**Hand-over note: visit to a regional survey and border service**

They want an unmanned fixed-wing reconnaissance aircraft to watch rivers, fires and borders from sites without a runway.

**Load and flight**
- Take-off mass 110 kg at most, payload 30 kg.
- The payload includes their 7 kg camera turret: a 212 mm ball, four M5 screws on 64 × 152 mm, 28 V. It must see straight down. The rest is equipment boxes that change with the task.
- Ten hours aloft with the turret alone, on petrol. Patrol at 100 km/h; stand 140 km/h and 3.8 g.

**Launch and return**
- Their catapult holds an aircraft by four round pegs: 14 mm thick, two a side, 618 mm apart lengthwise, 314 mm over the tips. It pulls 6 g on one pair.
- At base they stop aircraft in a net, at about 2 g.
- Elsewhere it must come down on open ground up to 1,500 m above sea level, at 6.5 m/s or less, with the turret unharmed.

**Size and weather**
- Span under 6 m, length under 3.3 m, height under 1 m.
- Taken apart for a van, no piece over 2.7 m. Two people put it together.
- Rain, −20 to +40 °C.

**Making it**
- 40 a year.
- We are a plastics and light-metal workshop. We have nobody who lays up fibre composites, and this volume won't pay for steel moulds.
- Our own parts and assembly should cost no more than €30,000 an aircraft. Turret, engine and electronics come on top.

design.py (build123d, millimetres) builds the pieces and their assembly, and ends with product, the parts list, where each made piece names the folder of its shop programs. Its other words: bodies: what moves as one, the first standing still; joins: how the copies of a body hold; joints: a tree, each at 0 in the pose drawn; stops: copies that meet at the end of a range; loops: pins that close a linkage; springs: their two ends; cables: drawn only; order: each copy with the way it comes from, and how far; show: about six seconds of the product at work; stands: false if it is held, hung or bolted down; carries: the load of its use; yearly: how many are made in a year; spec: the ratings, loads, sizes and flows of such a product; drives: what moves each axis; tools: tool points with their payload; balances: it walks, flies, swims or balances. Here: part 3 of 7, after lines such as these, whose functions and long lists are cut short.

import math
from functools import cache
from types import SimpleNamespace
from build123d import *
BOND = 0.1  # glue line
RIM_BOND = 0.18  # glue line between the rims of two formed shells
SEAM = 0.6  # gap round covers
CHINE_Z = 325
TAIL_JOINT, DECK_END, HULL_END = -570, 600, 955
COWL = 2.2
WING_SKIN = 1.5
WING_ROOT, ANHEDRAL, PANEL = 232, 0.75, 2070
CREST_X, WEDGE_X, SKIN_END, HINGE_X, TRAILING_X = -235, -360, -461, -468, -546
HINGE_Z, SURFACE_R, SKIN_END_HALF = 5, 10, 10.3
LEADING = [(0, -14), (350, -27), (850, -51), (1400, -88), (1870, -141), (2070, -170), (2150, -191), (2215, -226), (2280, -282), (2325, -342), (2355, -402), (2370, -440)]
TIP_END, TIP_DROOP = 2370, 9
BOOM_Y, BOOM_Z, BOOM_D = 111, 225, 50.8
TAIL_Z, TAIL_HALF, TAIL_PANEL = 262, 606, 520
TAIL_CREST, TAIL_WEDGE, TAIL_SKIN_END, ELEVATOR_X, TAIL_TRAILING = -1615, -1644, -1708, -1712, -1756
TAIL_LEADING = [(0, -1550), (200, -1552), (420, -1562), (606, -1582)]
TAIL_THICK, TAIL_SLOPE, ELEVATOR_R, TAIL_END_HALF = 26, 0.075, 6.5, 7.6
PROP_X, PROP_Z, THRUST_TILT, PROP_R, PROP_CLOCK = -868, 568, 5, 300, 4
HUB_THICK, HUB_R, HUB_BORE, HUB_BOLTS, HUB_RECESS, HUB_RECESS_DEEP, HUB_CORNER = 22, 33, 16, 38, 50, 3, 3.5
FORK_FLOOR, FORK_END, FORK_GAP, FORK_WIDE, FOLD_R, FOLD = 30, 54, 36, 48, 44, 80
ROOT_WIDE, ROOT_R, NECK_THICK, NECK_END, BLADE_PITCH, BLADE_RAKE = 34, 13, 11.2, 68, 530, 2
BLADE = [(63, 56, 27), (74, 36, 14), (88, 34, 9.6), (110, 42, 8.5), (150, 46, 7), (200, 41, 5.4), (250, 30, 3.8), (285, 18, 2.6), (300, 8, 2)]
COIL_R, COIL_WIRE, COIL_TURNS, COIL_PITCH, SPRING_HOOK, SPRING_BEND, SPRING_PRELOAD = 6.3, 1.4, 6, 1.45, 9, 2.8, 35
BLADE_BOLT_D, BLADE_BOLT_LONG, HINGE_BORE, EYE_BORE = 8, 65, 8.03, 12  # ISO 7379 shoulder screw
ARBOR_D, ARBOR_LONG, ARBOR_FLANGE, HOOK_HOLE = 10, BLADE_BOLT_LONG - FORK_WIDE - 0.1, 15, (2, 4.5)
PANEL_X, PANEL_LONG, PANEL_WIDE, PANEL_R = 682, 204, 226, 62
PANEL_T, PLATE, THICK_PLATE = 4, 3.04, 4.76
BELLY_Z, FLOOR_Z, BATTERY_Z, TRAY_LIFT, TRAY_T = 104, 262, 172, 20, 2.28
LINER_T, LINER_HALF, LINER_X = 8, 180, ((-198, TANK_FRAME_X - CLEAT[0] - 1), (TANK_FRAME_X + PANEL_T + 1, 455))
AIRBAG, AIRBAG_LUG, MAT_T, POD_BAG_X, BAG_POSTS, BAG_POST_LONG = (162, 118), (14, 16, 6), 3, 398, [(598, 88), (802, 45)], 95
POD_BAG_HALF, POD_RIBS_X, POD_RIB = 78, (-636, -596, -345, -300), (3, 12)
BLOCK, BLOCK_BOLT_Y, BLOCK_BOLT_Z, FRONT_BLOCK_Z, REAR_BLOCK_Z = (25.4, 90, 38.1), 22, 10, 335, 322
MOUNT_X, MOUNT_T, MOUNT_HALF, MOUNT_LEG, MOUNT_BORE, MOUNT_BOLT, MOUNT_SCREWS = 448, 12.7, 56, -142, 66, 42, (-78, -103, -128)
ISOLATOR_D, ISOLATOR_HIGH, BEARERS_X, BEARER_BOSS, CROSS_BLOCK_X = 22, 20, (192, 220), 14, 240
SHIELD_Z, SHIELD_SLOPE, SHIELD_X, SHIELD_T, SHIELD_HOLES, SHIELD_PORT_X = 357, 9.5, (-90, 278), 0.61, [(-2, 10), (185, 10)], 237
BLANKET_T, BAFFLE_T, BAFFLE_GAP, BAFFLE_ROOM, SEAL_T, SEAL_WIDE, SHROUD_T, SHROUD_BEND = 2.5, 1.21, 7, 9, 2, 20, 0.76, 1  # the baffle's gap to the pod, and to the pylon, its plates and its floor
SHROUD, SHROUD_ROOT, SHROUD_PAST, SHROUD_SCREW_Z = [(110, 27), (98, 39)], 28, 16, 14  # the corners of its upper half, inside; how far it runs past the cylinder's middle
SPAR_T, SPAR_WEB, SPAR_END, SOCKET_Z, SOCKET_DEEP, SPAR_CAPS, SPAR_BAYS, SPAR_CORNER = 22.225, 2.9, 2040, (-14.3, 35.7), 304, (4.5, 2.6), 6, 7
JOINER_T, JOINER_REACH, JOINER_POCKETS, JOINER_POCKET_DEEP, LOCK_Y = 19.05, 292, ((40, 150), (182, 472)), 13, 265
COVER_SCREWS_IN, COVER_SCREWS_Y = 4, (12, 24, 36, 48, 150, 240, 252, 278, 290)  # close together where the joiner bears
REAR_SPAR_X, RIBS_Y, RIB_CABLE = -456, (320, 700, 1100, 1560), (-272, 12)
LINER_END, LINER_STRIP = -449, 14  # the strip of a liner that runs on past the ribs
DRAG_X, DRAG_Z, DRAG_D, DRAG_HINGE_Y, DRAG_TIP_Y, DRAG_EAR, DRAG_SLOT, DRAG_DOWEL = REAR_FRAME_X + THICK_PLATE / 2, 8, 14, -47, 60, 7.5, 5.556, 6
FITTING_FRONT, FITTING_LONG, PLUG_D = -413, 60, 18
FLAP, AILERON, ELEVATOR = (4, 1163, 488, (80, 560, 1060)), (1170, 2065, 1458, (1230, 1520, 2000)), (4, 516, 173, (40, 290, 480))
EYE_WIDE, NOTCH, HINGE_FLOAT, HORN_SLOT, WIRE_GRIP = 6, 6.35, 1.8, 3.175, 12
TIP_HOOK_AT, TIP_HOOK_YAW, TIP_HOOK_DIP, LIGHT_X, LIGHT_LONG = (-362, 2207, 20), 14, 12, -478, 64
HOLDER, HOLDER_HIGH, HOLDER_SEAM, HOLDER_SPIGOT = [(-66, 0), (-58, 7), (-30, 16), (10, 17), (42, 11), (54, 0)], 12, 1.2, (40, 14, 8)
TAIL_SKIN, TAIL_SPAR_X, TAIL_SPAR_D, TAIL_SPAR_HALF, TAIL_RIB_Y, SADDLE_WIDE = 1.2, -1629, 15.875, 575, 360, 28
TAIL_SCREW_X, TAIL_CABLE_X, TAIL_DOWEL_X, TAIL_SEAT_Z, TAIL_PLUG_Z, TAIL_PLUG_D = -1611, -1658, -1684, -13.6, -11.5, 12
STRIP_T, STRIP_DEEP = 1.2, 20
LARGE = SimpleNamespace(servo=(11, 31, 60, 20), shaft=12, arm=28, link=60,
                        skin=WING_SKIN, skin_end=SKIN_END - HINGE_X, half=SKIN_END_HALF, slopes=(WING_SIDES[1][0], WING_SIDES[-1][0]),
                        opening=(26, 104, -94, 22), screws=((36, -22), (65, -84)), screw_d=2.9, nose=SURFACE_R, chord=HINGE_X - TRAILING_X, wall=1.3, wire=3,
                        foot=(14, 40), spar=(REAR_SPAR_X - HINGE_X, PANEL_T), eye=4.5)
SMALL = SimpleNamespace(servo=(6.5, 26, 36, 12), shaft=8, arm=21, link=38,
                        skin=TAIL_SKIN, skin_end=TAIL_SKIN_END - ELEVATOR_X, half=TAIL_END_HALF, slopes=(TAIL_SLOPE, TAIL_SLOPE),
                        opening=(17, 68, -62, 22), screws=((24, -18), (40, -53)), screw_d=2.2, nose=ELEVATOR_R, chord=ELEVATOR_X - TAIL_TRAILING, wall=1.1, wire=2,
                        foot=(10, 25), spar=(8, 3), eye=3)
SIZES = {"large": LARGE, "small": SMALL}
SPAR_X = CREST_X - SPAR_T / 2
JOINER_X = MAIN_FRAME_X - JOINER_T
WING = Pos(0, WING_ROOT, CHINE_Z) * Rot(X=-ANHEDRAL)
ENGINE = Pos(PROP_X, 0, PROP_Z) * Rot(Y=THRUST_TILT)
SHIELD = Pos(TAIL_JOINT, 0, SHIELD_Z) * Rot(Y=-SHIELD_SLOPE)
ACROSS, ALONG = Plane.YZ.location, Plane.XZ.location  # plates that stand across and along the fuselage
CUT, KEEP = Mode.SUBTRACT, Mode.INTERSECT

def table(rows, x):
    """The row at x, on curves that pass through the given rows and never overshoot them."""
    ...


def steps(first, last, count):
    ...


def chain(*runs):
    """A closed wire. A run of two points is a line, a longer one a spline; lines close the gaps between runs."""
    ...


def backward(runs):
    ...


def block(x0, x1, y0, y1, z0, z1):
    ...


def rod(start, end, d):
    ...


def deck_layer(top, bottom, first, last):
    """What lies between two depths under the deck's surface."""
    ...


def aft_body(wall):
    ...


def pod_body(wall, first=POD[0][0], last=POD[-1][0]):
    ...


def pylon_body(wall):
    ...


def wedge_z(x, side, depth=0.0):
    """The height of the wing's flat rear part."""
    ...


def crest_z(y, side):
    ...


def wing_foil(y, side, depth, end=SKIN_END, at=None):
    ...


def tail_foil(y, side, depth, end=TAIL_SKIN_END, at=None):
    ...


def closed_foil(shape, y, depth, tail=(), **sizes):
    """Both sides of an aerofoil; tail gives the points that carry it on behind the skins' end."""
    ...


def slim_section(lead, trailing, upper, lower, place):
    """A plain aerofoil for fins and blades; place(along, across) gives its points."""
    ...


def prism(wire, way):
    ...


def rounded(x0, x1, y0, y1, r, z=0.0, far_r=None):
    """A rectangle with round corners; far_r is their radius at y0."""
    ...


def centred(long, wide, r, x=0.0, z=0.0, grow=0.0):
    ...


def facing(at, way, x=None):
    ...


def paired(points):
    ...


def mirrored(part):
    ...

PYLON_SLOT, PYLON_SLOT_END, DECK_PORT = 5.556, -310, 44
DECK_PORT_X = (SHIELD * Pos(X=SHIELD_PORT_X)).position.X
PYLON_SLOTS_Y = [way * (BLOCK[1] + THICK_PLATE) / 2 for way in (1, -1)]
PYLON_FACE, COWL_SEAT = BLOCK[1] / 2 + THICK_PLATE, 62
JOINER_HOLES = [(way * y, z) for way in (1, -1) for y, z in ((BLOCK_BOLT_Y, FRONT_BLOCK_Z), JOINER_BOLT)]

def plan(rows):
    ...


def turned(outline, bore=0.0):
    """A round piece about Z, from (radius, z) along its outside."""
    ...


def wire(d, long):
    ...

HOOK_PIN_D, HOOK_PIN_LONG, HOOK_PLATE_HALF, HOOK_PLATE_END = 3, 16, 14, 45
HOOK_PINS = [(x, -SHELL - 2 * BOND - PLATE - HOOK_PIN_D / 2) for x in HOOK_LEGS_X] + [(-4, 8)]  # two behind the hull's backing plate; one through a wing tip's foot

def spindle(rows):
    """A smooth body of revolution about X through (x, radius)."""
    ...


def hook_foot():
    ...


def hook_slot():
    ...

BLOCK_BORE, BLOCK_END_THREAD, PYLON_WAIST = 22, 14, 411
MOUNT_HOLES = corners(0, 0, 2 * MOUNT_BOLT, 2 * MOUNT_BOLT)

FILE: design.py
def blanket(layer):
    """Lines the floor of the engine bay out to the cowl's foot. It is bedded in fire sealant, which also seals it to the pylon plates."""
    with BuildPart() as felt:
        add(layer)
        add(pylon_body(COWL + 0.5), mode=KEEP)
        add([block(-600, PYLON_SLOT_END - 2, y - THICK_PLATE / 2, y + THICK_PLATE / 2, 300, 450) for y in PYLON_SLOTS_Y], mode=CUT)
    return felt.part


@cache
def make_deck_blanket():
    """Its collar shuts the gap between the deck's port and the pan."""
    with BuildPart() as felt:
        add(blanket(deck_layer(-BOND - BLANKET_T, -BOND, -590, 640) & block(TAIL_JOINT, 0, -200, 200, 300, 450)))
        add((rod((DECK_PORT_X, 0, 370), (DECK_PORT_X, 0, 420), DECK_PORT + 12) & SHIELD * block(0, 400, -40, 40, 0, -40)).cut(deck_layer(-1, 40, -590, 640)))
        add(rod((DECK_PORT_X, 0, 370), (DECK_PORT_X, 0, 420), DECK_PORT), mode=CUT)
    return felt.part


@cache
def make_cone_blanket():
    return blanket((aft_body(-BOND - BLANKET_T) & block(-800, TAIL_JOINT - 0.2, -140, 140, 290, 400)).cut(aft_body(-BOND)))


# ---- Cooling. A baffle on the engine's front face shuts the pod, so that the air from its mouth can leave only between the fins, round which two shrouds lie. On the
# catapult the propeller draws it through. A slot at the top leads cold air under the airbag's plate to the generator
ENGINE_FACE, CRANKCASE_X, CYLINDERS_X, FLANGE_HALF = MOUNT_X - ISOLATOR_HIGH - BAFFLE_T, 270, {1: 330, -1: 356}, 52
BAFFLE = ENGINE * Pos(X=ENGINE_FACE) * ACROSS


def across_pod(body, ahead):
    """A body's section, so far ahead of the engine's face."""
    return Face(centred(500, 500, 1)) & (BAFFLE * Pos(Z=ahead)).inverse() * body


def baffle_outline(gap, room, ahead):
    (y0, z0), (y1, z1) = SHROUD
    with BuildSketch() as outline:
        add([across_pod(body, ahead) for body in (pod_body(COWL + gap), pylon_body(COWL + room))])
        add([across_pod(body, ahead) for body in
             (deck_layer(-BOND - BLANKET_T - room, 70, -590, 640), SHIELD * block(0, 300, -BLOCK[1] / 2, BLOCK[1] / 2, SHIELD_T + room, -60),
              POD_PLATE * block(400, 460, -POD_BAG_HALF - 3 - room, POD_BAG_HALF + 3 + room, -room, 60),
              *(block(-480, -420, way * (BLOCK[1] / 2 - SHIELD_T - room), way * (PYLON_FACE + room), 300, PYLON_WAIST + room) for way in (1, -1)))], mode=CUT)
        for way in (1, -1):
            Polygon(*[(way * y, z) for y, z in plan([(FLANGE_HALF + 2, z1 - 1), (y1 - 1, z1 - 1), (y0 - 2, z0)])[::-way]], align=None, mode=CUT)
    return outline.sketch


@cache
def make_cooling_baffle():
    """Clamped between the engine and its front isolators. It rolls with the engine under its torque, and only the seal touches the airframe."""
    with BuildPart() as baffle:
        with BuildSketch():
            add(baffle_outline(BAFFLE_GAP, BAFFLE_ROOM, 0))
            Rectangle(2 * FLANGE_HALF, 2 * FLANGE_HALF)
            RectangleRounded(36, 58, 13, mode=CUT)
            with Locations(MOUNT_HOLES):
                Circle(3.3, mode=CUT)
        extrude(amount=BAFFLE_T, dir=(0, 0, 1))
    return baffle.part

@cache
def make_baffle_seal():
    """Bonded to the baffle's edge, it lies against the cowls and leaves the engine free to move."""
    with BuildPart() as seal:
        with BuildSketch():
            add(baffle_outline(0, 0, BAFFLE_T + SEAL_T / 2))
            add([across_pod(pod_body(COWL + SEAL_WIDE), 0), Face(rounded(-28, 28, -136, 0, 10)), Face(rounded(-POD_BAG_HALF - 3, POD_BAG_HALF + 3, 20, 80, 10))], mode=CUT)
        extrude(amount=SEAL_T, dir=(0, 0, 1))
    return seal.part


def shroud_length(way):
    return ENGINE_FACE - 0.3 - CYLINDERS_X[way] + SHROUD_PAST


def shroud_notches(way):
    """For the engine's flange in both legs and for the exhaust port in the lower one, as (x from the cylinder's middle, to, up to y, legs)."""
    return [(ENGINE_FACE - 11 - CYLINDERS_X[way], 120, FLANGE_HALF + 1, (1, -1)), (-SHROUD_PAST - 1, 14, PORT_Y + 14, (-1,))]


def shroud(way):
    """A channel round the fins, open astern, that screens the cowl from the cylinder too. It is drawn for the left side."""
    def channel(grow):
        (y0, z0), (y1, z1) = SHROUD
        slide = grow * math.tan(math.radians(22.5))
        half = [(SHROUD_ROOT - (not grow), z1 + grow, 0), (y1 + slide, z1 + grow, SHROUD_BEND + grow), (y0 + grow, z0 + slide, SHROUD_BEND + grow)]
        return filleted([(y, -z, r) for y, z, r in half] + half[::-1])
    with BuildPart() as duct:
        with BuildSketch(Plane.YZ.offset(-SHROUD_PAST)):
            add(channel(SHROUD_T))
            add(channel(0), mode=CUT)
        extrude(amount=shroud_length(way), dir=(1, 0, 0))
        add([block(x0, x1, 0, y, 0, leg * 50) for x0, x1, y, legs in shroud_notches(way) for leg in legs], mode=CUT)
        add([rod((0, 100, z), (0, 120, z), 5.5) for z in (SHROUD_SCREW_Z, -SHROUD_SCREW_Z)], mode=CUT)
    return duct.part


def make_left_shroud():
    return shroud(1)


def make_right_shroud():
    return mirrored(shroud(-1))


# ---- Each airbag is screwed to a plate that stands on the frames. The packs hold only cloth, 0.27 l and 0.12 l of it; the gas comes by hose from one bottle in the fuselage.
# The pod's bag is 360 across and the nose's 210, both 520 high: 71 l, which 170 g of CO2 fill. Jets share the gas out by their volumes, and a relief valve
# on each lets off what heat or height would raise over 0.3 bar. They vent at 0.42 bar, with 4200 N and 1400 N, and stop 110 kg from 5.5 m/s in 490
POD_PLATE, NOSE_PLATE = ENGINE * Pos(Z=MOUNT_HALF), Pos(Z=FLOOR_Z + PLATE + BAG_POST_LONG)
POD_BAG, NOSE_BAG = POD_PLATE * Pos(POD_BAG_X, 0, THICK_PLATE), NOSE_PLATE * Pos(PANEL_X, 0, PLATE)
POD_PLATE_BOLTS, POD_PLATE_SCREWS = paired([(CROSS_BLOCK_X, BLOCK_BOLT_Y)]), paired([(MOUNT_X + MOUNT_T / 2, MOUNT_HALF / 2)])
POD_BAG_ROWS = [(-AIRBAG[0] / 2, AIRBAG[1] / 2), (-30, POD_BAG_HALF), (AIRBAG[0] / 2 - 5, POD_BAG_HALF), (AIRBAG[0] / 2, 52)]
POD_PLATE_ROWS = [(CROSS_BLOCK_X - 16, 36), (306, AIRBAG[1] / 2), (POD_BAG_X - 30, POD_BAG_HALF + 3), (484, POD_BAG_HALF + 3), (490, 30), (530, 30)]


def bag_screws(x=0.0):
    return [(x + way * (AIRBAG[0] + AIRBAG_LUG[0]) / 2, 0) for way in (1, -1)]


def bag_plate(rows, holes, thick):
    with BuildPart() as plate:
        with BuildSketch() as outline:
            Polygon(*plan(rows)[::-1], align=None)
            fillet(outline.vertices(), 6)
            for spots, d in holes:
                with Locations(spots):
                    Circle(d / 2, mode=CUT)
        extrude(amount=thick)
    return plate.part


@cache
def make_pod_airbag_plate():
    """It also screens the pack from the cylinders."""
    return bag_plate(POD_PLATE_ROWS, [(POD_PLATE_BOLTS, 8.4), (POD_PLATE_SCREWS, 5.5), (bag_screws(POD_BAG_X), 4)], THICK_PLATE)


@cache
def make_nose_airbag_plate():
    (rear, wide), (front, narrow) = BAG_POSTS
    return bag_plate([(rear - 12, wide + 9), (rear + 12, wide + 9), (front + 9, narrow + 9)], [(paired(BAG_POSTS), 4.5), (bag_screws(PANEL_X), 4)], PLATE)


@cache
def make_airbag_mat():
    return bag_plate(POD_BAG_ROWS, [([(x - POD_BAG_X, y) for x, y in POD_PLATE_SCREWS], 11)], MAT_T)


# ======== Propeller. The hub's z points forward; a blade lies along x from its hinge

HUB = ENGINE * Rot(X=PROP_CLOCK) * ACROSS
FOLDS = [HUB * Rot(Z=120 * k) * Pos(X=FOLD_R) for k in range(3)]
HUB_SCREWS = [(HUB_BOLTS / 2 * math.cos(a), HUB_BOLTS / 2 * math.sin(a)) for a in steps(0, 2 * math.pi, 6)[:-1]]


@cache
def make_propeller_hub():
    with BuildPart() as hub:
        with BuildSketch() as outline:
            Circle(HUB_R)
            with PolarLocations(0, 3):
                Rectangle(FORK_END, FORK_WIDE, align=(Align.MIN, Align.CENTER))
            fillet([v for v in outline.vertices() if abs(math.hypot(v.X, v.Y) - HUB_R) < 0.01], HUB_CORNER)
            with PolarLocations(FORK_FLOOR, 3):
                Rectangle(2 * FORK_END, FORK_GAP, align=(Align.MIN, Align.CENTER), mode=CUT)
                with Locations([(0, way * (FORK_GAP / 2 - HUB_CORNER)) for way in (1, -1)]):
                    Circle(HUB_CORNER, mode=CUT)
            Circle(HUB_BORE / 2, mode=CUT)
            with Locations(HUB_SCREWS):
                Circle(2.75, mode=CUT)
        extrude(amount=HUB_THICK / 2, both=True)
        with Locations((0, 0, -HUB_THICK / 2)):
            Hole(HUB_RECESS / 2, HUB_RECESS_DEEP)
        for k in range(3):
            fold = Rot(Z=120 * k) * Pos(X=FOLD_R)
            add(fold * rod((0, -FORK_WIDE / 2, 0), (0, FORK_WIDE / 2, 0), HINGE_BORE), mode=CUT)
            add(fold * rod((-SPRING_HOOK, FORK_WIDE / 2 + 1, -COIL_R), (-SPRING_HOOK, FORK_WIDE / 2 - HOOK_HOLE[1] + 0.4, -COIL_R), HOOK_HOLE[0]), mode=CUT)
    return hub.part


def blade_side():
    """The blade seen along its hinge, as (x, z, corner radius). Two flats meet the fork's floor: one open, one folded."""
    floor, fold, half, flare = FOLD_R - FORK_FLOOR, math.radians(FOLD), NECK_THICK / 2, NECK_END - FOLD_R + 8
    heel = (-floor * math.cos(fold) + ROOT_R * math.sin(fold), -floor * math.sin(fold) - ROOT_R * math.cos(fold))
    neck = [(19, half, 8), (flare, half, 20), (flare + 38, 16, 0), (PROP_R, 16, 0)]
    return [(-floor, ROOT_R, 2), (-floor, -floor * math.tan(fold / 2), 15), (*heel, 2), *((x, -z, r) for x, z, r in neck), *neck[::-1], (7, ROOT_R, 8)]


def blade_plan():
    flare = NECK_END - FOLD_R + 8
    left = [(-20, ROOT_WIDE / 2, 0), (flare, ROOT_WIDE / 2, 20), (flare + 38, 30, 0), (PROP_R, 30, 0)]
    return [(x, -y, r) for x, y, r in left] + left[::-1]


def filleted(points):
    outline = Face(Wire.make_polygon([(x, y, 0) for x, y, _ in points]))
    for x, y, r in points:
        if r:
            outline = outline.fillet_2d(r, [v for v in outline.vertices() if math.dist((v.X, v.Y), (x, y)) < 1e-6])
    return outline


@cache
def make_blade():
    """Raked forward, so that its spin balances the thrust and the hinge's stop bears nothing. Its plies stand square to the hinge, so that each runs round the eye."""
    def section(r):
        (chord, thick), out = table(BLADE, r), max(r - NECK_END, 0)
        pitch, rake = math.atan(BLADE_PITCH / (2 * math.pi * r)) * math.sin(min(out / 50, 1) * math.pi / 2) ** 2, out * math.tan(math.radians(BLADE_RAKE))
        return slim_section(0.45 * chord, -0.55 * chord, thick * 0.6, thick * 0.4,
                            lambda u, v: (r - FOLD_R, u * math.cos(pitch) - v * math.sin(pitch), rake + u * math.sin(pitch) + v * math.cos(pitch)))
    with BuildPart() as blade:
        add(block(-20, BLADE[0][0] - FOLD_R + 1, -40, 40, -20, 20))
        add(Solid.make_loft([section(r) for r in (63, 68, 74, 81, 88, 97, 107, 120, 145, 175, 205, 235, 262, 282, 293, PROP_R)]))
        extrude(ALONG * filleted(blade_side()), 50, both=True, mode=KEEP)
        extrude(filleted(blade_plan()), 50, both=True, mode=KEEP)
        add(rod((0, -ROOT_WIDE, 0), (0, ROOT_WIDE, 0), EYE_BORE), mode=CUT)
    return blade.part


WASHER_T = (FORK_GAP - ROOT_WIDE) / 2 - 0.1
WASHER_OUTLINE, WASHER_BORE = [(7.5, 0), (7.5, WASHER_T)], BLADE_BOLT_D + 0.1
ARBOR_OUTLINE = [(ARBOR_D / 2, 0), (ARBOR_D / 2, ARBOR_LONG - 1.5), (ARBOR_FLANGE / 2, ARBOR_LONG - 1.5), (ARBOR_FLANGE / 2, ARBOR_LONG)]


BUSH_D = EYE_BORE - 0.06


@cache
def make_blade_bush():
    """Bonded into the blade's eye."""
    return turned([(BUSH_D / 2, 0), (BUSH_D / 2, ROOT_WIDE)], HINGE_BORE)


@cache
def make_blade_washer():
    return turned(WASHER_OUTLINE, WASHER_BORE)


@cache
def make_spring_arbor():
    return turned(ARBOR_OUTLINE, WASHER_BORE)


SPRING_REACH, SPRING_TIP_Z = 25, NECK_THICK / 2 + COIL_WIRE / 2
SPRING_LEAVES = math.asin(COIL_R / math.hypot(SPRING_REACH, SPRING_TIP_Z)) + math.atan2(SPRING_TIP_Z, SPRING_REACH)  # how far past its last full turn the coil runs
SPRING_Y = [FORK_WIDE / 2 + 2 + COIL_PITCH * turns for turns in (0, COIL_TURNS + SPRING_LEAVES / math.tau)]
SPRING_LEGS = [[(0, SPRING_Y[0], -COIL_R), (-SPRING_HOOK, SPRING_Y[0], -COIL_R), (-SPRING_HOOK, FORK_WIDE / 2 - 3, -COIL_R)],
               [(COIL_R * math.sin(SPRING_LEAVES), SPRING_Y[1], -COIL_R * math.cos(SPRING_LEAVES)), (SPRING_REACH, SPRING_Y[1], SPRING_TIP_Z),
                (SPRING_REACH, -4, SPRING_TIP_Z)]]


@cache
def make_blade_spring():
    """Folds the blade astern when the engine stops; from 150 rpm its spin opens it. One leg hooks into the hub, the other lies across the blade's neck."""
    with BuildPart() as spring:
        add(rod((0, SPRING_Y[0] - COIL_WIRE / 2 - 0.1, 0), (0, SPRING_Y[1] + COIL_WIRE / 2 + 0.1, 0), 2 * COIL_R + COIL_WIRE + 0.1))
        add(rod((0, 0, 0), (0, 50, 0), 2 * COIL_R - COIL_WIRE - 0.1), mode=CUT)
        for leg in SPRING_LEGS:
            path = Wire.make_polygon(leg, close=False)
            path = path.fillet_2d(SPRING_BEND, [v for v in path.vertices() if (Vector(v) - Vector(leg[1])).length < 0.01])
            add(Solid.sweep(Face(Wire.make_circle(COIL_WIRE / 2, Plane(path @ 0, z_dir=path % 0))), path))
    return spring.part


# ======== Servo linkages, in the frame of LARGE and SMALL

def skin_z(s, x, side=1, depth=0.0):
    slope = s.slopes[side < 0]
    return side * (s.half + slope * (x - s.skin_end) - depth * math.hypot(1, slope))


def wedge_layer(s, top, bottom):
    """What lies between two heights, each given as (side, depth under that skin's surface)."""
    return prism(Wire.make_polygon([(x, -150, skin_z(s, x, *level)) for x, level in ((0, top), (150, top), (150, bottom), (0, bottom))]), (0, 300, 0))


def servo_opening(s, grow=0.0):
    x0, x1, y0, y1 = s.opening
    return rounded(x0 - grow, x1 + grow, y0 - grow, y1 + grow, 6 + grow, 0, (x1 - x0) * 0.42 + grow)


def opening_prism(s, grow=0.0):
    return Pos(Z=-40) * prism(servo_opening(s, grow), (0, 0, 80))


def servo_room(s, grow=0.0):
    rear, front, long, thick = s.servo
    return block(s.link - rear - grow, s.link + front + grow, -6 + grow, -6 - long - grow, -thick / 2, thick / 2 + 30 * bool(grow))


def cover_seats(s):
    return [facing((x, y, skin_z(s, x)), (-s.slopes[0], 0, 1)) for x, y in s.screws]


def cable_port(s, far=False):
    """A servo has a socket at each end, so that the bus runs on through it."""
    return Vector(s.link + s.servo[1] * 0.55, -6 - s.servo[2] * far, 0)


@cache
def servo_frame(size):
    """Bonded between the skins; the servo drops into its pocket and the cover holds it down."""
    s = SIZES[size]
    inside, port = wedge_layer(s, (1, s.skin + BOND), (-1, s.skin + BOND)), cable_port(s)
    with BuildPart() as frame:
        add(opening_prism(s, 4))
        add(opening_prism(s, -2) & wedge_layer(s, (1, -5), (-1, s.skin + BOND + 1.2)), mode=CUT)
        add(servo_room(s, 2.2).fuse(block(s.link - s.servo[0] - 2.2, s.link + s.servo[1] + 2.2, -3.8, -8.2 - s.servo[2], -30, 0)) & block(0, 150, -150, 0, -30, 3))
        add([seat * rod((0, 0, 0), (0, 0, -40), 2.5 * s.screw_d) for seat in cover_seats(s)])
        add(inside, mode=KEEP)
        add(servo_room(s, 0.15), mode=CUT)
        add(block(s.link - s.shaft / 2 - 1, s.link + s.shaft / 2 + 1, -7, 0, -s.shaft / 2 - 1, 10), mode=CUT)
        add(block(port.X - 3.5, port.X + 3.5, -150, 150, -3.5, 3.5), mode=CUT)
        add([seat * rod((0, 0, 0), (0, 0, -3.7 * s.screw_d), 0.78 * s.screw_d) for seat in cover_seats(s)], mode=CUT)
    return frame.part


def fairing_body(s, wall):
    """The blister over arm and link, open at the rear."""
    rear, crest, nose = s.opening[0] + SEAM + 1.5, s.link + s.arm * 0.42 + 3, s.opening[1] - 3
    def section(x, k):
        base, points = skin_z(s, x) - 3, []
        for a in steps(-math.pi / 2, 1.5 * math.pi, 20)[:-1]:
            far = (abs(math.cos(a)) ** 2.8 + abs(math.sin(a)) ** 2.8) ** (-1 / 2.8)
            points.append(Vector(x, 3.3 + (11.5 * (0.3 + 0.7 * k) - wall) * far * math.cos(a), base + ((s.arm + 6.8 - base) * k - wall) * far * math.sin(a)))
        return Wire([Edge.make_spline(points, periodic=True, parameters=list(range(21)))])
    rows = [(x, 1) for x in steps(rear - wall, crest, 4)] + [(crest + (nose - 2 * wall - crest) * t, math.sqrt(1 - 0.93 * t * t)) for t in (0.2, 0.4, 0.58, 0.74, 0.88, 1)]
    return Solid.make_loft([section(*row) for row in rows])


@cache
def servo_cover(size):
    s = SIZES[size]
    rear, front, long, thick = s.servo
    with BuildPart() as cover:
        add([opening_prism(s, -SEAM / 2) & wedge_layer(s, (1, 0), (1, s.skin + BOND)), fairing_body(s, 0) & wedge_layer(s, (1, -60), (1, s.skin / 2))])
        add(fairing_body(s, 1.2), mode=CUT)
        add(block(0, s.opening[0] + 2, -6.4, 13, 0, s.arm), mode=CUT)
        add(block(s.link - rear + 3, s.link + front - 3, -14, -long, thick / 2, 40) & wedge_layer(s, (1, s.skin), (-1, 0)))
        add([seat * rod((0, 0, 2), (0, 0, -3), s.screw_d + 0.4) for seat in cover_seats(s)], mode=CUT)
    return cover.part


LINK_Y, LINK_WIDE, LINK_HOLE, SHOULDER = 1.7, 7.5, 4, 3.5


@cache
def link(size):
    s = SIZES[size]
    with BuildPart() as bar:
        with BuildSketch():
            with Locations((s.link / 2, 0)):
                SlotCenterToCenter(s.link, LINK_WIDE)
            with Locations((0, 0), (s.link, 0)):
                Circle(LINK_HOLE / 2, mode=CUT)
        extrude(amount=PLATE)
    return bar.part


def flank(s):
    """The angle between a control surface's middle and its flanks."""
    return math.degrees(math.asin((s.nose - 0.8) / (s.chord - 0.8)))


def lying(s):
    """From a control surface as it lies on its lower flank to its place."""
    return Rot(Y=flank(s))


@cache
def horn(size, deep):
    """Its foot goes through a slot of the control surface, down to deep."""
    s = SIZES[size]
    near, far = s.foot
    top = lambda x: (s.nose + x * math.sin(2 * math.radians(flank(s)))) / math.cos(2 * math.radians(flank(s))) + BOND
    foot = [(-near + 4, top(-near + 4) + 1.5), (-near + 4, top(-near + 4)), (-near, top(-near)), (-near, deep), (-far, deep), (-far, top(-far)),
            (-far - 5, top(-far - 5)), (-far - 5, top(-far - 5) + 3)]
    foot = [(p.X, p.Z) for p in ((lying(s) * Pos(x, 0, z)).position for x, z in foot)]
    with BuildPart() as plate:
        with BuildSketch():
            Polygon((-2.6, s.arm + 3), *foot[::-1], (2.9, s.arm - 2.7), align=None)
            with Locations((0, s.arm)):
                Circle(4.2)
                Circle(1.5, mode=CUT)
        extrude(amount=PLATE, dir=(0, 0, 1))
    return plate.part


def surface_outline(s, inset=0.0):
    """A control surface's section: a round nose about the hinge and two flanks. Inset, the flanks meet before the trailing edge."""
    a, r = math.radians(flank(s)), s.nose - inset
    end = s.chord - 0.8 if not inset else (r - 0.6) / math.sin(a)
    tail = 0.8 if not inset else 0.6
    nose, rear = [(-r * math.sin(a), way * r * math.cos(a), 0) for way in (1, -1)], [(-end - tail * math.sin(a), way * tail * math.cos(a), 0) for way in (1, -1)]
    return Face(Wire([Edge.make_three_point_arc(nose[0], (r, 0, 0), nose[1]), Edge.make_line(nose[1], rear[1]),
                      Edge.make_three_point_arc(rear[1], (-end - tail, 0, 0), rear[0]), Edge.make_line(rear[0], nose[0])]))


@cache
def surface_section(size):
    s = SIZES[size]
    with BuildSketch() as section:
        add(surface_outline(s))
        add(surface_outline(s, s.wall), mode=CUT)
        Circle(s.wire / 2 + 0.1 + s.wall)
        with Locations([(0, 0)] + [(-s.foot[1] - 6, 0)] * (size == "large")):
            Rectangle(s.wall, 2 * s.nose)
        add(surface_outline(s), mode=KEEP)
        Circle(s.wire / 2 + 0.1, mode=CUT)
    return section.sketch.face().rotate(Axis.Z, flank(s))


def notch_end(s):
    return -s.eye - 2


def notch_floats(hinges):
    """The middle hinge alone locates a surface along the span; at the others it is free to grow and shrink by so much each way."""
    return [(y, 0 if y == hinges[1] else HINGE_FLOAT) for y in hinges]


@cache
def control_surface(size, layout):
    s, (first, last, horn_y, hinges) = SIZES[size], layout
    with BuildPart() as surface:
        extrude(Pos(Y=first) * ALONG * surface_section(size), last - first, dir=(0, 1, 0))
        with BuildSketch() as notches:
            for y, free in notch_floats(hinges):
                with Locations((notch_end(s) + 15, y)):
                    if free:
                        RectangleRounded(30 + NOTCH, NOTCH + 2 * free, NOTCH / 2)
                    else:
                        SlotCenterToCenter(30, NOTCH)
        extrude(notches.sketch, 20, both=True, mode=CUT)
        with BuildSketch(Plane.XY.offset(-s.nose / 2)) as slot:
            with Locations((-sum(s.foot) / 2, horn_y)):
                SlotCenterToCenter(s.foot[1] - s.foot[0], HORN_SLOT)
        extrude(slot.sketch, 20, mode=CUT)
    return surface.part


CAP_T = 1


@cache
def end_cap(size):
    with BuildPart() as cap:
        extrude(surface_outline(SIZES[size]), CAP_T, dir=(0, 0, 1))
        Hole(SIZES[size].wire / 2 + 0.25)
    return cap.part


def rear_spar_x(s):
    """The rear spar's two faces."""
    return s.spar[0], sum(s.spar)


@cache
def hinge_eye(size):
    """Pushed through the rear spar from the front, and bonded."""
    s = SIZES[size]
    face = rear_spar_x(s)[1]
    with BuildPart() as eye:
        with BuildSketch(Plane.XZ):
            Circle(s.eye)
            Rectangle(face, 2 * s.eye, align=(Align.MIN, Align.CENTER))
            Circle(s.wire / 2 + 0.12, mode=CUT)
        extrude(amount=EYE_WIDE / 2, both=True)
        add(block(face, face + 2.5, -12, 12, -s.eye - 2, s.eye + 2))
    return eye.part


def rear_spar(s, first, last, hinges):
    x = rear_spar_x(s)[0]
    low, high = skin_z(s, x, -1, s.skin + BOND), skin_z(s, x, 1, s.skin + BOND)
    with BuildPart() as spar:
        with BuildSketch():
            with Locations(((first + last) / 2, (low + high) / 2)):
                Rectangle(last - first, high - low)
            with Locations([(y, 0) for y in hinges]):
                Rectangle(EYE_WIDE + 0.3, 2 * s.eye + 0.3, mode=CUT)
        extrude(amount=s.spar[1])
    return spar.part


def make_left_wing_servo_frame():
    return servo_frame("large")


def make_right_wing_servo_frame():
    return mirrored(servo_frame("large"))


def make_left_wing_servo_cover():
    return servo_cover("large")


def make_right_wing_servo_cover():
    return mirrored(servo_cover("large"))


def make_left_elevator_servo_frame():
    return mirrored(servo_frame("small"))


def make_right_elevator_servo_frame():
    return servo_frame("small")


def make_tail_servo_cover():
    return servo_cover("small")


def make_mirrored_tail_servo_cover():
    return mirrored(servo_cover("small"))


def make_wing_link():
    return link("large")


def make_tail_link():
    return link("small")


def make_wing_horn():
    return horn("large", -LARGE.nose + LARGE.wall + BOND)


def make_elevator_horn():
    return horn("small", -SMALL.nose + SMALL.wall + BOND)


RUDDER_SLOT_DEEP = 0.5


def make_rudder_horn():
    return horn("small", RUDDER_SLOT_DEEP - 2)


def make_left_flap():
    return control_surface("large", FLAP)


def make_right_flap():
    return mirrored(make_left_flap())


def make_left_aileron():
    return control_surface("large", AILERON)


def make_right_aileron():
    return mirrored(make_left_aileron())


def make_left_elevator():
    return control_surface("small", ELEVATOR)


def make_right_elevator():
    return mirrored(make_left_elevator())


def make_wing_end_cap():
    return end_cap("large")


def make_tail_end_cap():
    return end_cap("small")


def make_wing_hinge_eye():
    return hinge_eye("large")


def make_tail_hinge_eye():
    return hinge_eye("small")


# One wire hinges both surfaces of a wing: it is drawn out at the root, and the root fairing shuts it in. The fins shut in the elevators' wire
WING_WIRE, TAIL_WIRE = PANEL + WIRE_GRIP - 0.2, 2 * TAIL_HALF - 0.4


def make_wing_hinge_wire():
    return wire(LARGE.wire, WING_WIRE)


def make_tail_hinge_wire():
    return wire(SMALL.wire, TAIL_WIRE)


# ======== Wing

WING_HINGE = Pos(HINGE_X, 0, HINGE_Z)
WING_STATIONS = steps(-30, PANEL + 30, 14)
RIBS_START = THICK_PLATE + BOND
DRAG_LOCK_Y = RIBS_START + FITTING_LONG / 2


@cache
def half_body(shape, side, depth, stations, end, below):
    """One side of a wing or tailplane, so deep under its surface, closed a little beyond the plane where the skins meet."""
    def section(y):
        runs = shape(y, side, depth, end)
        return chain(*runs, [(end - 1, y, -side * below)], [(runs[0][0].X + 0.5, y, -side * below)])
    return Solid.make_loft([section(y) for y in stations])


def wing_room(side):
    return half_body(wing_foil, side, WING_SKIN, tuple(WING_STATIONS), SKIN_END - 12, 6)


def wing_skin_cuts(side):
    # The servo openings on top; underneath, the holes for the wing's two locking screws
    return [Pos(HINGE_X, layout[2]) * servo_opening(LARGE)
            for layout in (FLAP, AILERON)] if side > 0 else [Wire.make_circle(6.5, Plane((*spot, 0))) for spot in ((JOINER_X + JOINER_T / 2, LOCK_Y), (DRAG_X, DRAG_LOCK_Y))]


@cache
def wing_skin(side):
    with BuildPart() as skin:
        add(half_body(wing_foil, side, 0, tuple(WING_STATIONS), SKIN_END - 8, 4))
        add(block(SKIN_END, 10, 0, PANEL, side * RIM_BOND / 2, side * 80), mode=KEEP)
        add(wing_room(side), mode=CUT)
        add([prism(cut, (0, 0, side * 80)) for cut in wing_skin_cuts(side)], mode=CUT)
    return skin.part


def make_left_upper_skin():
    return wing_skin(1)


def make_left_lower_skin():
    return wing_skin(-1)


def make_right_upper_skin():
    return mirrored(wing_skin(1))


def make_right_lower_skin():
    return mirrored(wing_skin(-1))


def spar_edge(y, side):
    """The spar's flat cap touches the skin's crown at its corners."""
    return side * (crest_z(y, side) - WING_SKIN - 0.3 * (1 + y / PANEL))


def spar_pockets():
    """The joiner's socket, and the bays between the stiffeners."""
    pockets = [rounded(-20, SOCKET_DEEP, *SOCKET_Z, SPAR_CORNER)]
    marks = steps(SOCKET_DEEP + 4, SPAR_END - 2, SPAR_BAYS)
    for a, b in zip(marks, marks[1:]):
        cap = lambda y: SPAR_CAPS[0] + (SPAR_CAPS[1] - SPAR_CAPS[0]) * (y - marks[0]) / (marks[-1] - marks[0])
        bay = Face(Wire.make_polygon([(y, spar_edge(y, side) - side * cap(y), 0) for y, side in ((a + 2, -1), (b - 2, -1), (b - 2, 1), (a + 2, 1))]))
        pockets.append(bay.fillet_2d(SPAR_CORNER, bay.vertices()).outer_wire())
    return pockets


SPAR_OUTLINE = [(y, spar_edge(y, side)) for y, side in ((RIBS_START, -1), (SPAR_END, -1), (SPAR_END, 1), (RIBS_START, 1))]
COVER_SCREWS = [(y, spar_edge(y, side) - side * COVER_SCREWS_IN) for y in COVER_SCREWS_Y for side in (-1, 1)]
SPAR_THREAD, LOCK_Z = 8, JOINER_X + JOINER_T / 2 - SPAR_X


@cache
def make_left_spar():
    """Lies on its web, with the span along X."""
    with BuildPart() as spar:
        with BuildSketch():
            Polygon(*SPAR_OUTLINE, align=None)
        extrude(amount=SPAR_T)
        add([Pos(Z=SPAR_WEB) * prism(pocket, (0, 0, SPAR_T)) for pocket in spar_pockets()], mode=CUT)
        with Locations([(*p, SPAR_T) for p in COVER_SCREWS]):
            Hole(1.5, SPAR_THREAD)
            Hole(1.25, SPAR_THREAD + 2)
        add(rod((LOCK_Y, 0, LOCK_Z), (LOCK_Y, -30, LOCK_Z), 6.6), mode=CUT)
    return spar.part


def make_right_spar():
    return mirrored(make_left_spar())


@cache
def make_socket_cover():
    with BuildPart() as cover:
        with BuildSketch():
            Polygon(*[(y, spar_edge(y, side) - side * 0.25) for y, side in ((RIBS_START, -1), (SOCKET_DEEP, -1), (SOCKET_DEEP, 1), (RIBS_START, 1))], align=None)
            with Locations(COVER_SCREWS):
                Circle(1.6, mode=CUT)
            with Locations([(y, sum(SOCKET_Z) / 2) for y in (88, 212)]):
                SlotOverall(70, 26, mode=CUT)
        extrude(amount=PLATE)
    return cover.part


def joiner_point(way, y, z):
    at = (WING * Pos(0, y, z)).position
    return way * at.Y, at.Z


def joiner_band(way, stations, inset):
    """The joiner's lower and upper edge at stations from the middle of the aircraft."""
    edge = lambda y, z: joiner_point(way, y - WING_ROOT, z) if y > WING_ROOT else (way * y, CHINE_Z + z)
    return [edge(y, SOCKET_Z[0] + inset) for y in stations], [edge(y, SOCKET_Z[1] - inset) for y in stations]


def joiner_outline():
    points = []
    for way in (1, -1):
        low, high = joiner_band(way, (WING_ROOT, WING_ROOT + JOINER_REACH - 6), 0.08)
        tip = [p[0] for p in joiner_band(way, (WING_ROOT + JOINER_REACH,), 3)]
        points += (low + tip + high[::-1])[::way]
    return points


def joiner_pockets():
    pockets = []
    for way in (1, -1):
        for ends in JOINER_POCKETS:
            low, high = joiner_band(way, ends, 10)
            bay = Face(Wire.make_polygon([(*p, 0) for p in (low + high[::-1])[::way]]))
            pockets.append(bay.fillet_2d(SPAR_CORNER, bay.vertices()).outer_wire())
    return pockets


JOINER_LOCKS = [facing((*joiner_point(way, LOCK_Y, SOCKET_Z[0] + 0.08), JOINER_T / 2), (-way * math.sin(math.radians(ANHEDRAL)), -math.cos(math.radians(ANHEDRAL)), 0))
                for way in (1, -1)]
LOCK_THREAD = 18


@cache
def make_wing_joiner():
    """Lies on its back, with the span along X."""
    with BuildPart() as joiner:
        with BuildSketch():
            Polygon(*joiner_outline(), align=None)
            with Locations(JOINER_HOLES):
                Circle(4.2, mode=CUT)
        extrude(amount=JOINER_T)
        add([Pos(Z=JOINER_T - JOINER_POCKET_DEEP) * prism(pocket, (0, 0, JOINER_T)) for pocket in joiner_pockets()], mode=CUT)
        with Locations(JOINER_LOCKS):
            Hole(3, LOCK_THREAD)
            Hole(2.5, LOCK_THREAD + 3)
    return joiner.part


def rib(shape, y, depth, thick, x0, x1, holes=(), windows=()):
    """The part of the section at y between x0 and x1. holes: (x, z, diameter); windows: (x0, x1, z0, z1, radius)."""
    with BuildPart() as plate:
        with BuildSketch():
            add(ALONG.inverse() * Face(closed_foil(shape, 0, depth, at=y)))
            with Locations(((x0 + x1) / 2, 0)):
                Rectangle(x1 - x0, 200, mode=KEEP)
            for x, z, d in holes:
                with Locations((x, z)):
                    Circle(d / 2, mode=CUT)
            for window in windows:
                add(Face(rounded(*window)), mode=CUT)
        extrude(amount=thick, dir=(0, 0, 1))
    return plate.part


RIB_INSET = WING_SKIN + BOND


@cache
def make_root_rib():
    return rib(wing_foil, THICK_PLATE, RIB_INSET, THICK_PLATE, REAR_SPAR_X, 0, [(*RIB_CABLE, PLUG_D + 0.2), (-325, 10, 24), (-378, 8, 18), (DRAG_X, DRAG_Z, DRAG_D + 0.3)],
               [(JOINER_X - 0.4, JOINER_X + JOINER_T + 0.4, SOCKET_Z[0] - 0.4, SOCKET_Z[1] + 0.4, 0.5), (-205, -70, -6, 24, 14)])


def nose_rib_end(k):
    return table(LEADING, RIBS_Y[k] + PANEL_T)[0] - RIB_INSET - LINER_STRIP


def nose_rib(k):
    y = RIBS_Y[k] + PANEL_T
    middle = (crest_z(y, 1) - crest_z(y, -1)) / 2
    return rib(wing_foil, y, RIB_INSET, PANEL_T, SPAR_X + SPAR_T + BOND, nose_rib_end(k),
               windows=[(SPAR_X + SPAR_T + 14, table(LEADING, y)[0] - 62, middle - 14, middle + 12, 12)])


def rear_rib(k):
    y = RIBS_Y[k] + PANEL_T
    notches = [(SPAR_X - LINER_STRIP - 1, SPAR_X + 5, *sorted((side * (crest_z(y, side) - RIB_INSET - LINER_T - 1.5), side * 60)), 1) for side in (1, -1)]
    return rib(wing_foil, y, RIB_INSET, PANEL_T, REAR_SPAR_X + PANEL_T + BOND, SPAR_X - BOND,
               [(*RIB_CABLE, 24), (-330, 9, 24), (HINGE_X + cable_port(LARGE).X, HINGE_Z + 1, 16)], notches)


def make_nose_rib_a():
    return nose_rib(0)


def make_nose_rib_b():
    return nose_rib(1)


def make_nose_rib_c():
    return nose_rib(2)


def make_nose_rib_d():
    return nose_rib(3)


def make_rear_rib_a():
    return rear_rib(0)


def make_rear_rib_b():
    return rear_rib(1)


def make_rear_rib_c():
    return rear_rib(2)


def make_rear_rib_d():
    return rear_rib(3)


@cache
def make_wing_rear_spar():
    return rear_spar(LARGE, RIBS_START, SPAR_END, FLAP[3] + AILERON[3])


# Formed rigid foam lines the skins, and backs their seam at the leading edge. The ribs reach the skins through its slits
LINER_DEPTHS = (RIB_INSET, RIB_INSET + LINER_T)


def wing_liner(section, first, last, slits, rooms):
    """The liner between x first and last. slits: the x that each rib's slit runs to."""
    with BuildPart() as liner:
        add(Solid.make_loft([section(y) for y in WING_STATIONS]))
        add(block(first, last, RIBS_START, SPAR_END, -60, 60), mode=KEEP)
        add([block(first - 1, end, y - BOND, y + PANEL_T + BOND, -60, 60) for y, end in zip(RIBS_Y, slits)] + rooms, mode=CUT)
    return liner.part


@cache
def make_left_nose_liner():
    def section(y):
        (upper, lower), (under, over) = ([wing_foil(y, side, depth)[0] for side in (1, -1)] for depth in LINER_DEPTHS)
        return chain(lower[::-1], upper, under[:5:-1], over[6:])
    face = SPAR_X + SPAR_T + BOND
    return wing_liner(section, face, 0, [nose_rib_end(k) + 2 * BOND for k in range(len(RIBS_Y))], [block(face - 1, face + PLATE + 3.5, 0, SOCKET_DEEP + 1, -60, 60)])


@cache
def rear_liner(side):
    def section(y):
        outer, inner = (wing_foil(y, side, depth)[1:] for depth in LINER_DEPTHS)
        return chain(*outer, *backward(inner))
    _, front, near, far = LARGE.opening
    servos = [Pos(HINGE_X, layout[2]) * block(0, front + 4.5, near - 4.5, far + 4.5, -60, 60) for layout in (FLAP, AILERON)]
    return wing_liner(section, LINER_END, SPAR_X - BOND, [SPAR_X - LINER_STRIP] * len(RIBS_Y),
                      servos + [block(LINER_END - 1, FITTING_FRONT + BOND, 0, RIBS_START + FITTING_LONG + BOND, -60, 60)])


def make_left_upper_liner():
    return rear_liner(1)


def make_left_lower_liner():
    return rear_liner(-1)

def make_right_nose_liner():
    return mirrored(make_left_nose_liner())


def make_right_upper_liner():
    return mirrored(rear_liner(1))


def make_right_lower_liner():
    return mirrored(rear_liner(-1))


# The wing hangs on two points. The joiner takes lift and bending. The drag pin, 192 behind it, takes twist and the moment of drag, launch and net; it is hinged to the
# rear frame, so that it takes no bending
DRAG_PEG, DRAG_LONG, DRAG_NOSE, DRAG_THROAT = DRAG_D - 0.06, DRAG_TIP_Y - DRAG_HINGE_Y, (4, 10), DRAG_EAR + 2
DRAG_OUTLINE = [(DRAG_PEG / 2, -DRAG_EAR), (DRAG_PEG / 2, DRAG_LONG - DRAG_NOSE[1]), (DRAG_NOSE[0], DRAG_LONG)]
FITTING_REAR, FITTING_KNEE = REAR_SPAR_X + PANEL_T + BOND, DRAG_X - 8  # ahead of the knee its underside is level, for the screw's head
FITTING_SEAT_Z = wedge_z(FITTING_KNEE, -1, RIB_INSET)
FITTING_OUTLINE = [(FITTING_REAR, wedge_z(FITTING_REAR, -1, RIB_INSET)), (FITTING_KNEE, FITTING_SEAT_Z), (FITTING_FRONT, FITTING_SEAT_Z),
                   *((x, wedge_z(x, 1, RIB_INSET)) for x in (FITTING_FRONT, FITTING_REAR))]


@cache
def make_drag_pin():
    """Stands on its hinge, which lies along X; its nose leads it into the wing."""
    with BuildPart() as pin:
        add(turned(DRAG_OUTLINE))
        with BuildSketch(Plane.XZ) as fork:
            with Locations((0, DRAG_THROAT + DRAG_SLOT / 2 - 15)):
                SlotOverall(30, DRAG_SLOT, rotation=90)
        extrude(fork.sketch, DRAG_D, both=True, mode=CUT)
        lock = DRAG_LOCK_Y - DRAG_HINGE_Y
        add([rod((-DRAG_D, 0, 0), (DRAG_D, 0, 0), DRAG_DOWEL), rod((0, -DRAG_D, lock), (0, DRAG_D, lock), 6)], mode=CUT)
    return pin.part


@cache
def make_drag_fitting():
    """Stands with the span along Z. It is bonded to both skins, the rear spar and the root rib."""
    with BuildPart() as fitting:
        with BuildSketch():
            Polygon(*FITTING_OUTLINE, align=None)
            with Locations((DRAG_X, DRAG_Z)):
                Circle(DRAG_D / 2, mode=CUT)
        extrude(amount=FITTING_LONG)
        add(rod((DRAG_X, -20, FITTING_LONG / 2), (DRAG_X, DRAG_Z, FITTING_LONG / 2), 6.2), mode=CUT)
    return fitting.part


def tip_section(y, depth=0.0):
    """The section at the panel's end, shrunk toward the trailing edge and drooped."""
    t, lead = max(y - PANEL, 0) / (TIP_END - PANEL), table(LEADING, PANEL)[0]
    rear = TRAILING_X + 8 * t
    k = (table(LEADING, y)[0] - rear) / (lead - TRAILING_X)
    squeeze = lambda p: (rear + (p.X - TRAILING_X) * k, y, HINGE_Z + (p.Z - HINGE_Z) * (0.22 + 0.78 * k) - TIP_DROOP * t * t)
    upper, lower = ([[squeeze(p) for p in run] for run in wing_foil(PANEL, side, depth / k)] for side in (1, -1))
    tail = [[(rear, y, HINGE_Z + way * 0.8 - TIP_DROOP * t * t)]
            for way in (1, -1)] if not depth else [[(rear + 30, y, HINGE_Z + way * 0.6 - TIP_DROOP * t * t)] for way in (1, -1)]
    return chain(*upper, *tail, *backward(lower))


LIGHT_LEAD = (-440, 2290, HINGE_Z - 3)
LIGHT = facing((LIGHT_X, TIP_END + 8, HINGE_Z - TIP_DROOP), (0, 1, 0), (1, 0, 0))
HOLDER_JOINT = LIGHT * Pos(Z=-HOLDER_HIGH)
TIP_HOOK = Pos(*TIP_HOOK_AT) * Rot(Z=TIP_HOOK_YAW) * Rot(Y=TIP_HOOK_DIP)


def holder_spigot(grow=0.0):
    long, wide, deep = HOLDER_SPIGOT
    return prism(centred(long, wide, 5, 4, 1, grow), (0, 0, -1 - deep - grow))


@cache
def make_lamp_holder():
    """Plugs into the wing's tip, and leaves a seam all round."""
    with BuildPart() as holder:
        add(Rot(X=-90) * spindle(HOLDER))
        add(block(-90, 90, -30, 30, 0, HOLDER_HIGH), mode=KEEP)
        add(holder_spigot())
        add(prism(centred(22, 8, 3.5, 5, -10), (0, 0, 30)), mode=CUT)  # the light's lead
    return holder.part


@cache
def make_left_wing_tip():
    with BuildPart() as tip:
        add(Solid.make_loft([tip_section(y) for y in (PANEL + BOND, 2110, 2150, 2190, 2225, 2258, 2286, 2310, 2332, 2350, 2362, TIP_END)]))
        add(Solid.make_loft([closed_foil(wing_foil, y, RIB_INSET, end=REAR_SPAR_X, at=PANEL + 1) for y in (SPAR_END + 4, PANEL + 1)]))
        add(HOLDER_JOINT * Rot(X=-110) * spindle(HOLDER))
        web = TIP_HOOK * block(-45, 30, -5, 5, -60, 30)  # ties the hook to both faces
        add(Solid.make_loft([tip_section(y, 2.2) for y in (PANEL + 4, 2110, 2150, 2185, 2215, 2245, 2275, 2300)]).cut(web), mode=CUT)
        add(Solid.make_loft([closed_foil(wing_foil, y, RIB_INSET + 2.5, end=REAR_SPAR_X + 14, at=PANEL + 10) for y in (SPAR_END, PANEL + 8)]), mode=CUT)
        add(TIP_HOOK * (Rot(X=90) * hook_foot()))
        add(TIP_HOOK * hook_slot(), mode=CUT)
        add(TIP_HOOK * Pos(HOOK_PINS[2][0], 0, HOOK_PINS[2][1]) * rod((0, -HOOK_PIN_LONG / 2 - 0.2, 0), (0, 30, 0), HOOK_PIN_D + 0.2), mode=CUT)
        add([HOLDER_JOINT * block(-90, 90, -30, 30, -HOLDER_SEAM, 30), HOLDER_JOINT * holder_spigot(BOND)], mode=CUT)
        add(rod(LIGHT.position, LIGHT_LEAD, 6), mode=CUT)  # the light's lead
    return tip.part


def make_right_wing_tip():
    return mirrored(make_left_wing_tip())


# ======== Tail

TAIL_HINGE = Pos(X=ELEVATOR_X)
TAIL_STATIONS = steps(-TAIL_PANEL - 26, TAIL_PANEL + 26, 12)
TAIL_INSET = TAIL_SKIN + BOND
TAIL_REAR = ELEVATOR_X + rear_spar_x(SMALL)[1] + BOND
TAIL_SPIGOT, SLEEVE_D, SLEEVE_LONG, SLEEVE_SEAT = 16, 8, 18, 12.4


def tail_room(side):
    return half_body(tail_foil, side, TAIL_SKIN, tuple(TAIL_STATIONS), TAIL_SKIN_END - 12, 6)


def tail_skin_cuts(side):
    # On top the servo openings and the holes for the screws' heads; underneath the seats of the boom heads
    ring = lambda x, d: Wire.make_circle(d / 2, Plane((x, BOOM_Y, 0)))
    cuts = [Pos(ELEVATOR_X, ELEVATOR[2]) * servo_opening(SMALL).mirror(Plane.XZ),
            ring(TAIL_SCREW_X, 13)] if side > 0 else [ring(TAIL_SCREW_X, 21), ring(TAIL_CABLE_X, 14), ring(TAIL_DOWEL_X, 8)]
    return cuts + [cut.mirror(Plane.XZ) for cut in cuts]


def tail_skin(side):
    with BuildPart() as skin:
        add(half_body(tail_foil, side, 0, tuple(TAIL_STATIONS), TAIL_SKIN_END - 8, 4))
        add(block(TAIL_SKIN_END, -1500, -TAIL_PANEL, TAIL_PANEL, side * RIM_BOND / 2, side * 40), mode=KEEP)
        add(tail_room(side), mode=CUT)
        add([prism(cut, (0, 0, side * 40)) for cut in tail_skin_cuts(side)], mode=CUT)
    return skin.part


@cache
def make_tail_upper_skin():
    return tail_skin(1)


@cache
def make_tail_lower_skin():
    return tail_skin(-1)


@cache
def make_tail_nose_strip():
    """Both skins lap onto it at the leading edge."""
    def section(y):
        (upper, lower), (under, over) = ([tail_foil(y, side, depth)[0][:8] for side in (1, -1)] for depth in (TAIL_INSET, TAIL_INSET + STRIP_T))
        return chain(lower[::-1], upper, under[:2:-1], over[3:])
    with BuildPart() as strip:
        add(Solid.make_loft([section(y) for y in TAIL_STATIONS]))
        add(block(TAIL_CREST, -1500, BOND / 2, TAIL_PANEL - TAIL_SPIGOT - 0.5, -20, 20), mode=KEEP)
    return strip.part


def behind_strip(y):
    return table(TAIL_LEADING, y)[0] - STRIP_DEEP


TAIL_SPAR_WALL = 1.2


def round_tube(d, wall, long):
    with BuildPart() as tube:
        with BuildSketch():
            Circle(d / 2)
            Circle(d / 2 - wall, mode=CUT)
        extrude(amount=long)
    return tube.part


@cache
def make_tail_spar():
    return round_tube(TAIL_SPAR_D, TAIL_SPAR_WALL, 2 * TAIL_SPAR_HALF)


@cache
def make_tail_rear_spar():
    return rear_spar(SMALL, -TAIL_PANEL + TAIL_SPIGOT + 1, TAIL_PANEL - TAIL_SPIGOT - 1, [way * y for y in ELEVATOR[3] for way in (1, -1)])


@cache
def make_tail_rib():
    return rib(tail_foil, TAIL_RIB_Y + PANEL_T, TAIL_INSET, PANEL_T, TAIL_REAR, behind_strip(TAIL_RIB_Y), [(TAIL_SPAR_X, 0, TAIL_SPAR_D + 0.3), (TAIL_CABLE_X, 0, 11), (-1598, 0, 11)])


@cache
def make_saddle_rib():
    """Carries the tailplane on a boom head. The screw's washer lies on the rib, and the sleeve keeps it from being crushed."""
    with BuildPart() as saddle:
        add(prism(closed_foil(tail_foil, -SADDLE_WIDE / 2, TAIL_INSET, end=TAIL_REAR, at=BOOM_Y + SADDLE_WIDE), (0, SADDLE_WIDE, 0)))
        add(block(behind_strip(BOOM_Y), -1500, -20, 20, -20, 20), mode=CUT)
        add(rod((TAIL_SCREW_X, 0, 0), (TAIL_SCREW_X, 0, TAIL_SEAT_Z), 19))
        add([rod((TAIL_SPAR_X, -20, 0), (TAIL_SPAR_X, 20, 0), TAIL_SPAR_D + 0.3), rod((TAIL_CABLE_X, -20, 0), (TAIL_CABLE_X, 20, 0), 14),
             rod((TAIL_CABLE_X, 0, -20), (TAIL_CABLE_X, 0, 0), TAIL_PLUG_D + 0.2),
             rod((TAIL_DOWEL_X, 0, -20), (TAIL_DOWEL_X, 0, 3), 6.2), rod((-1582, -20, 0), (-1582, 20, 0), 12)], mode=CUT)
        with Locations((TAIL_SCREW_X, 0, TAIL_THICK / 2)):
            CounterBoreHole(SLEEVE_D / 2 + BOND, SLEEVE_SEAT / 2, TAIL_THICK / 2 - TAIL_SEAT_Z - SLEEVE_LONG, 30)
    return saddle.part
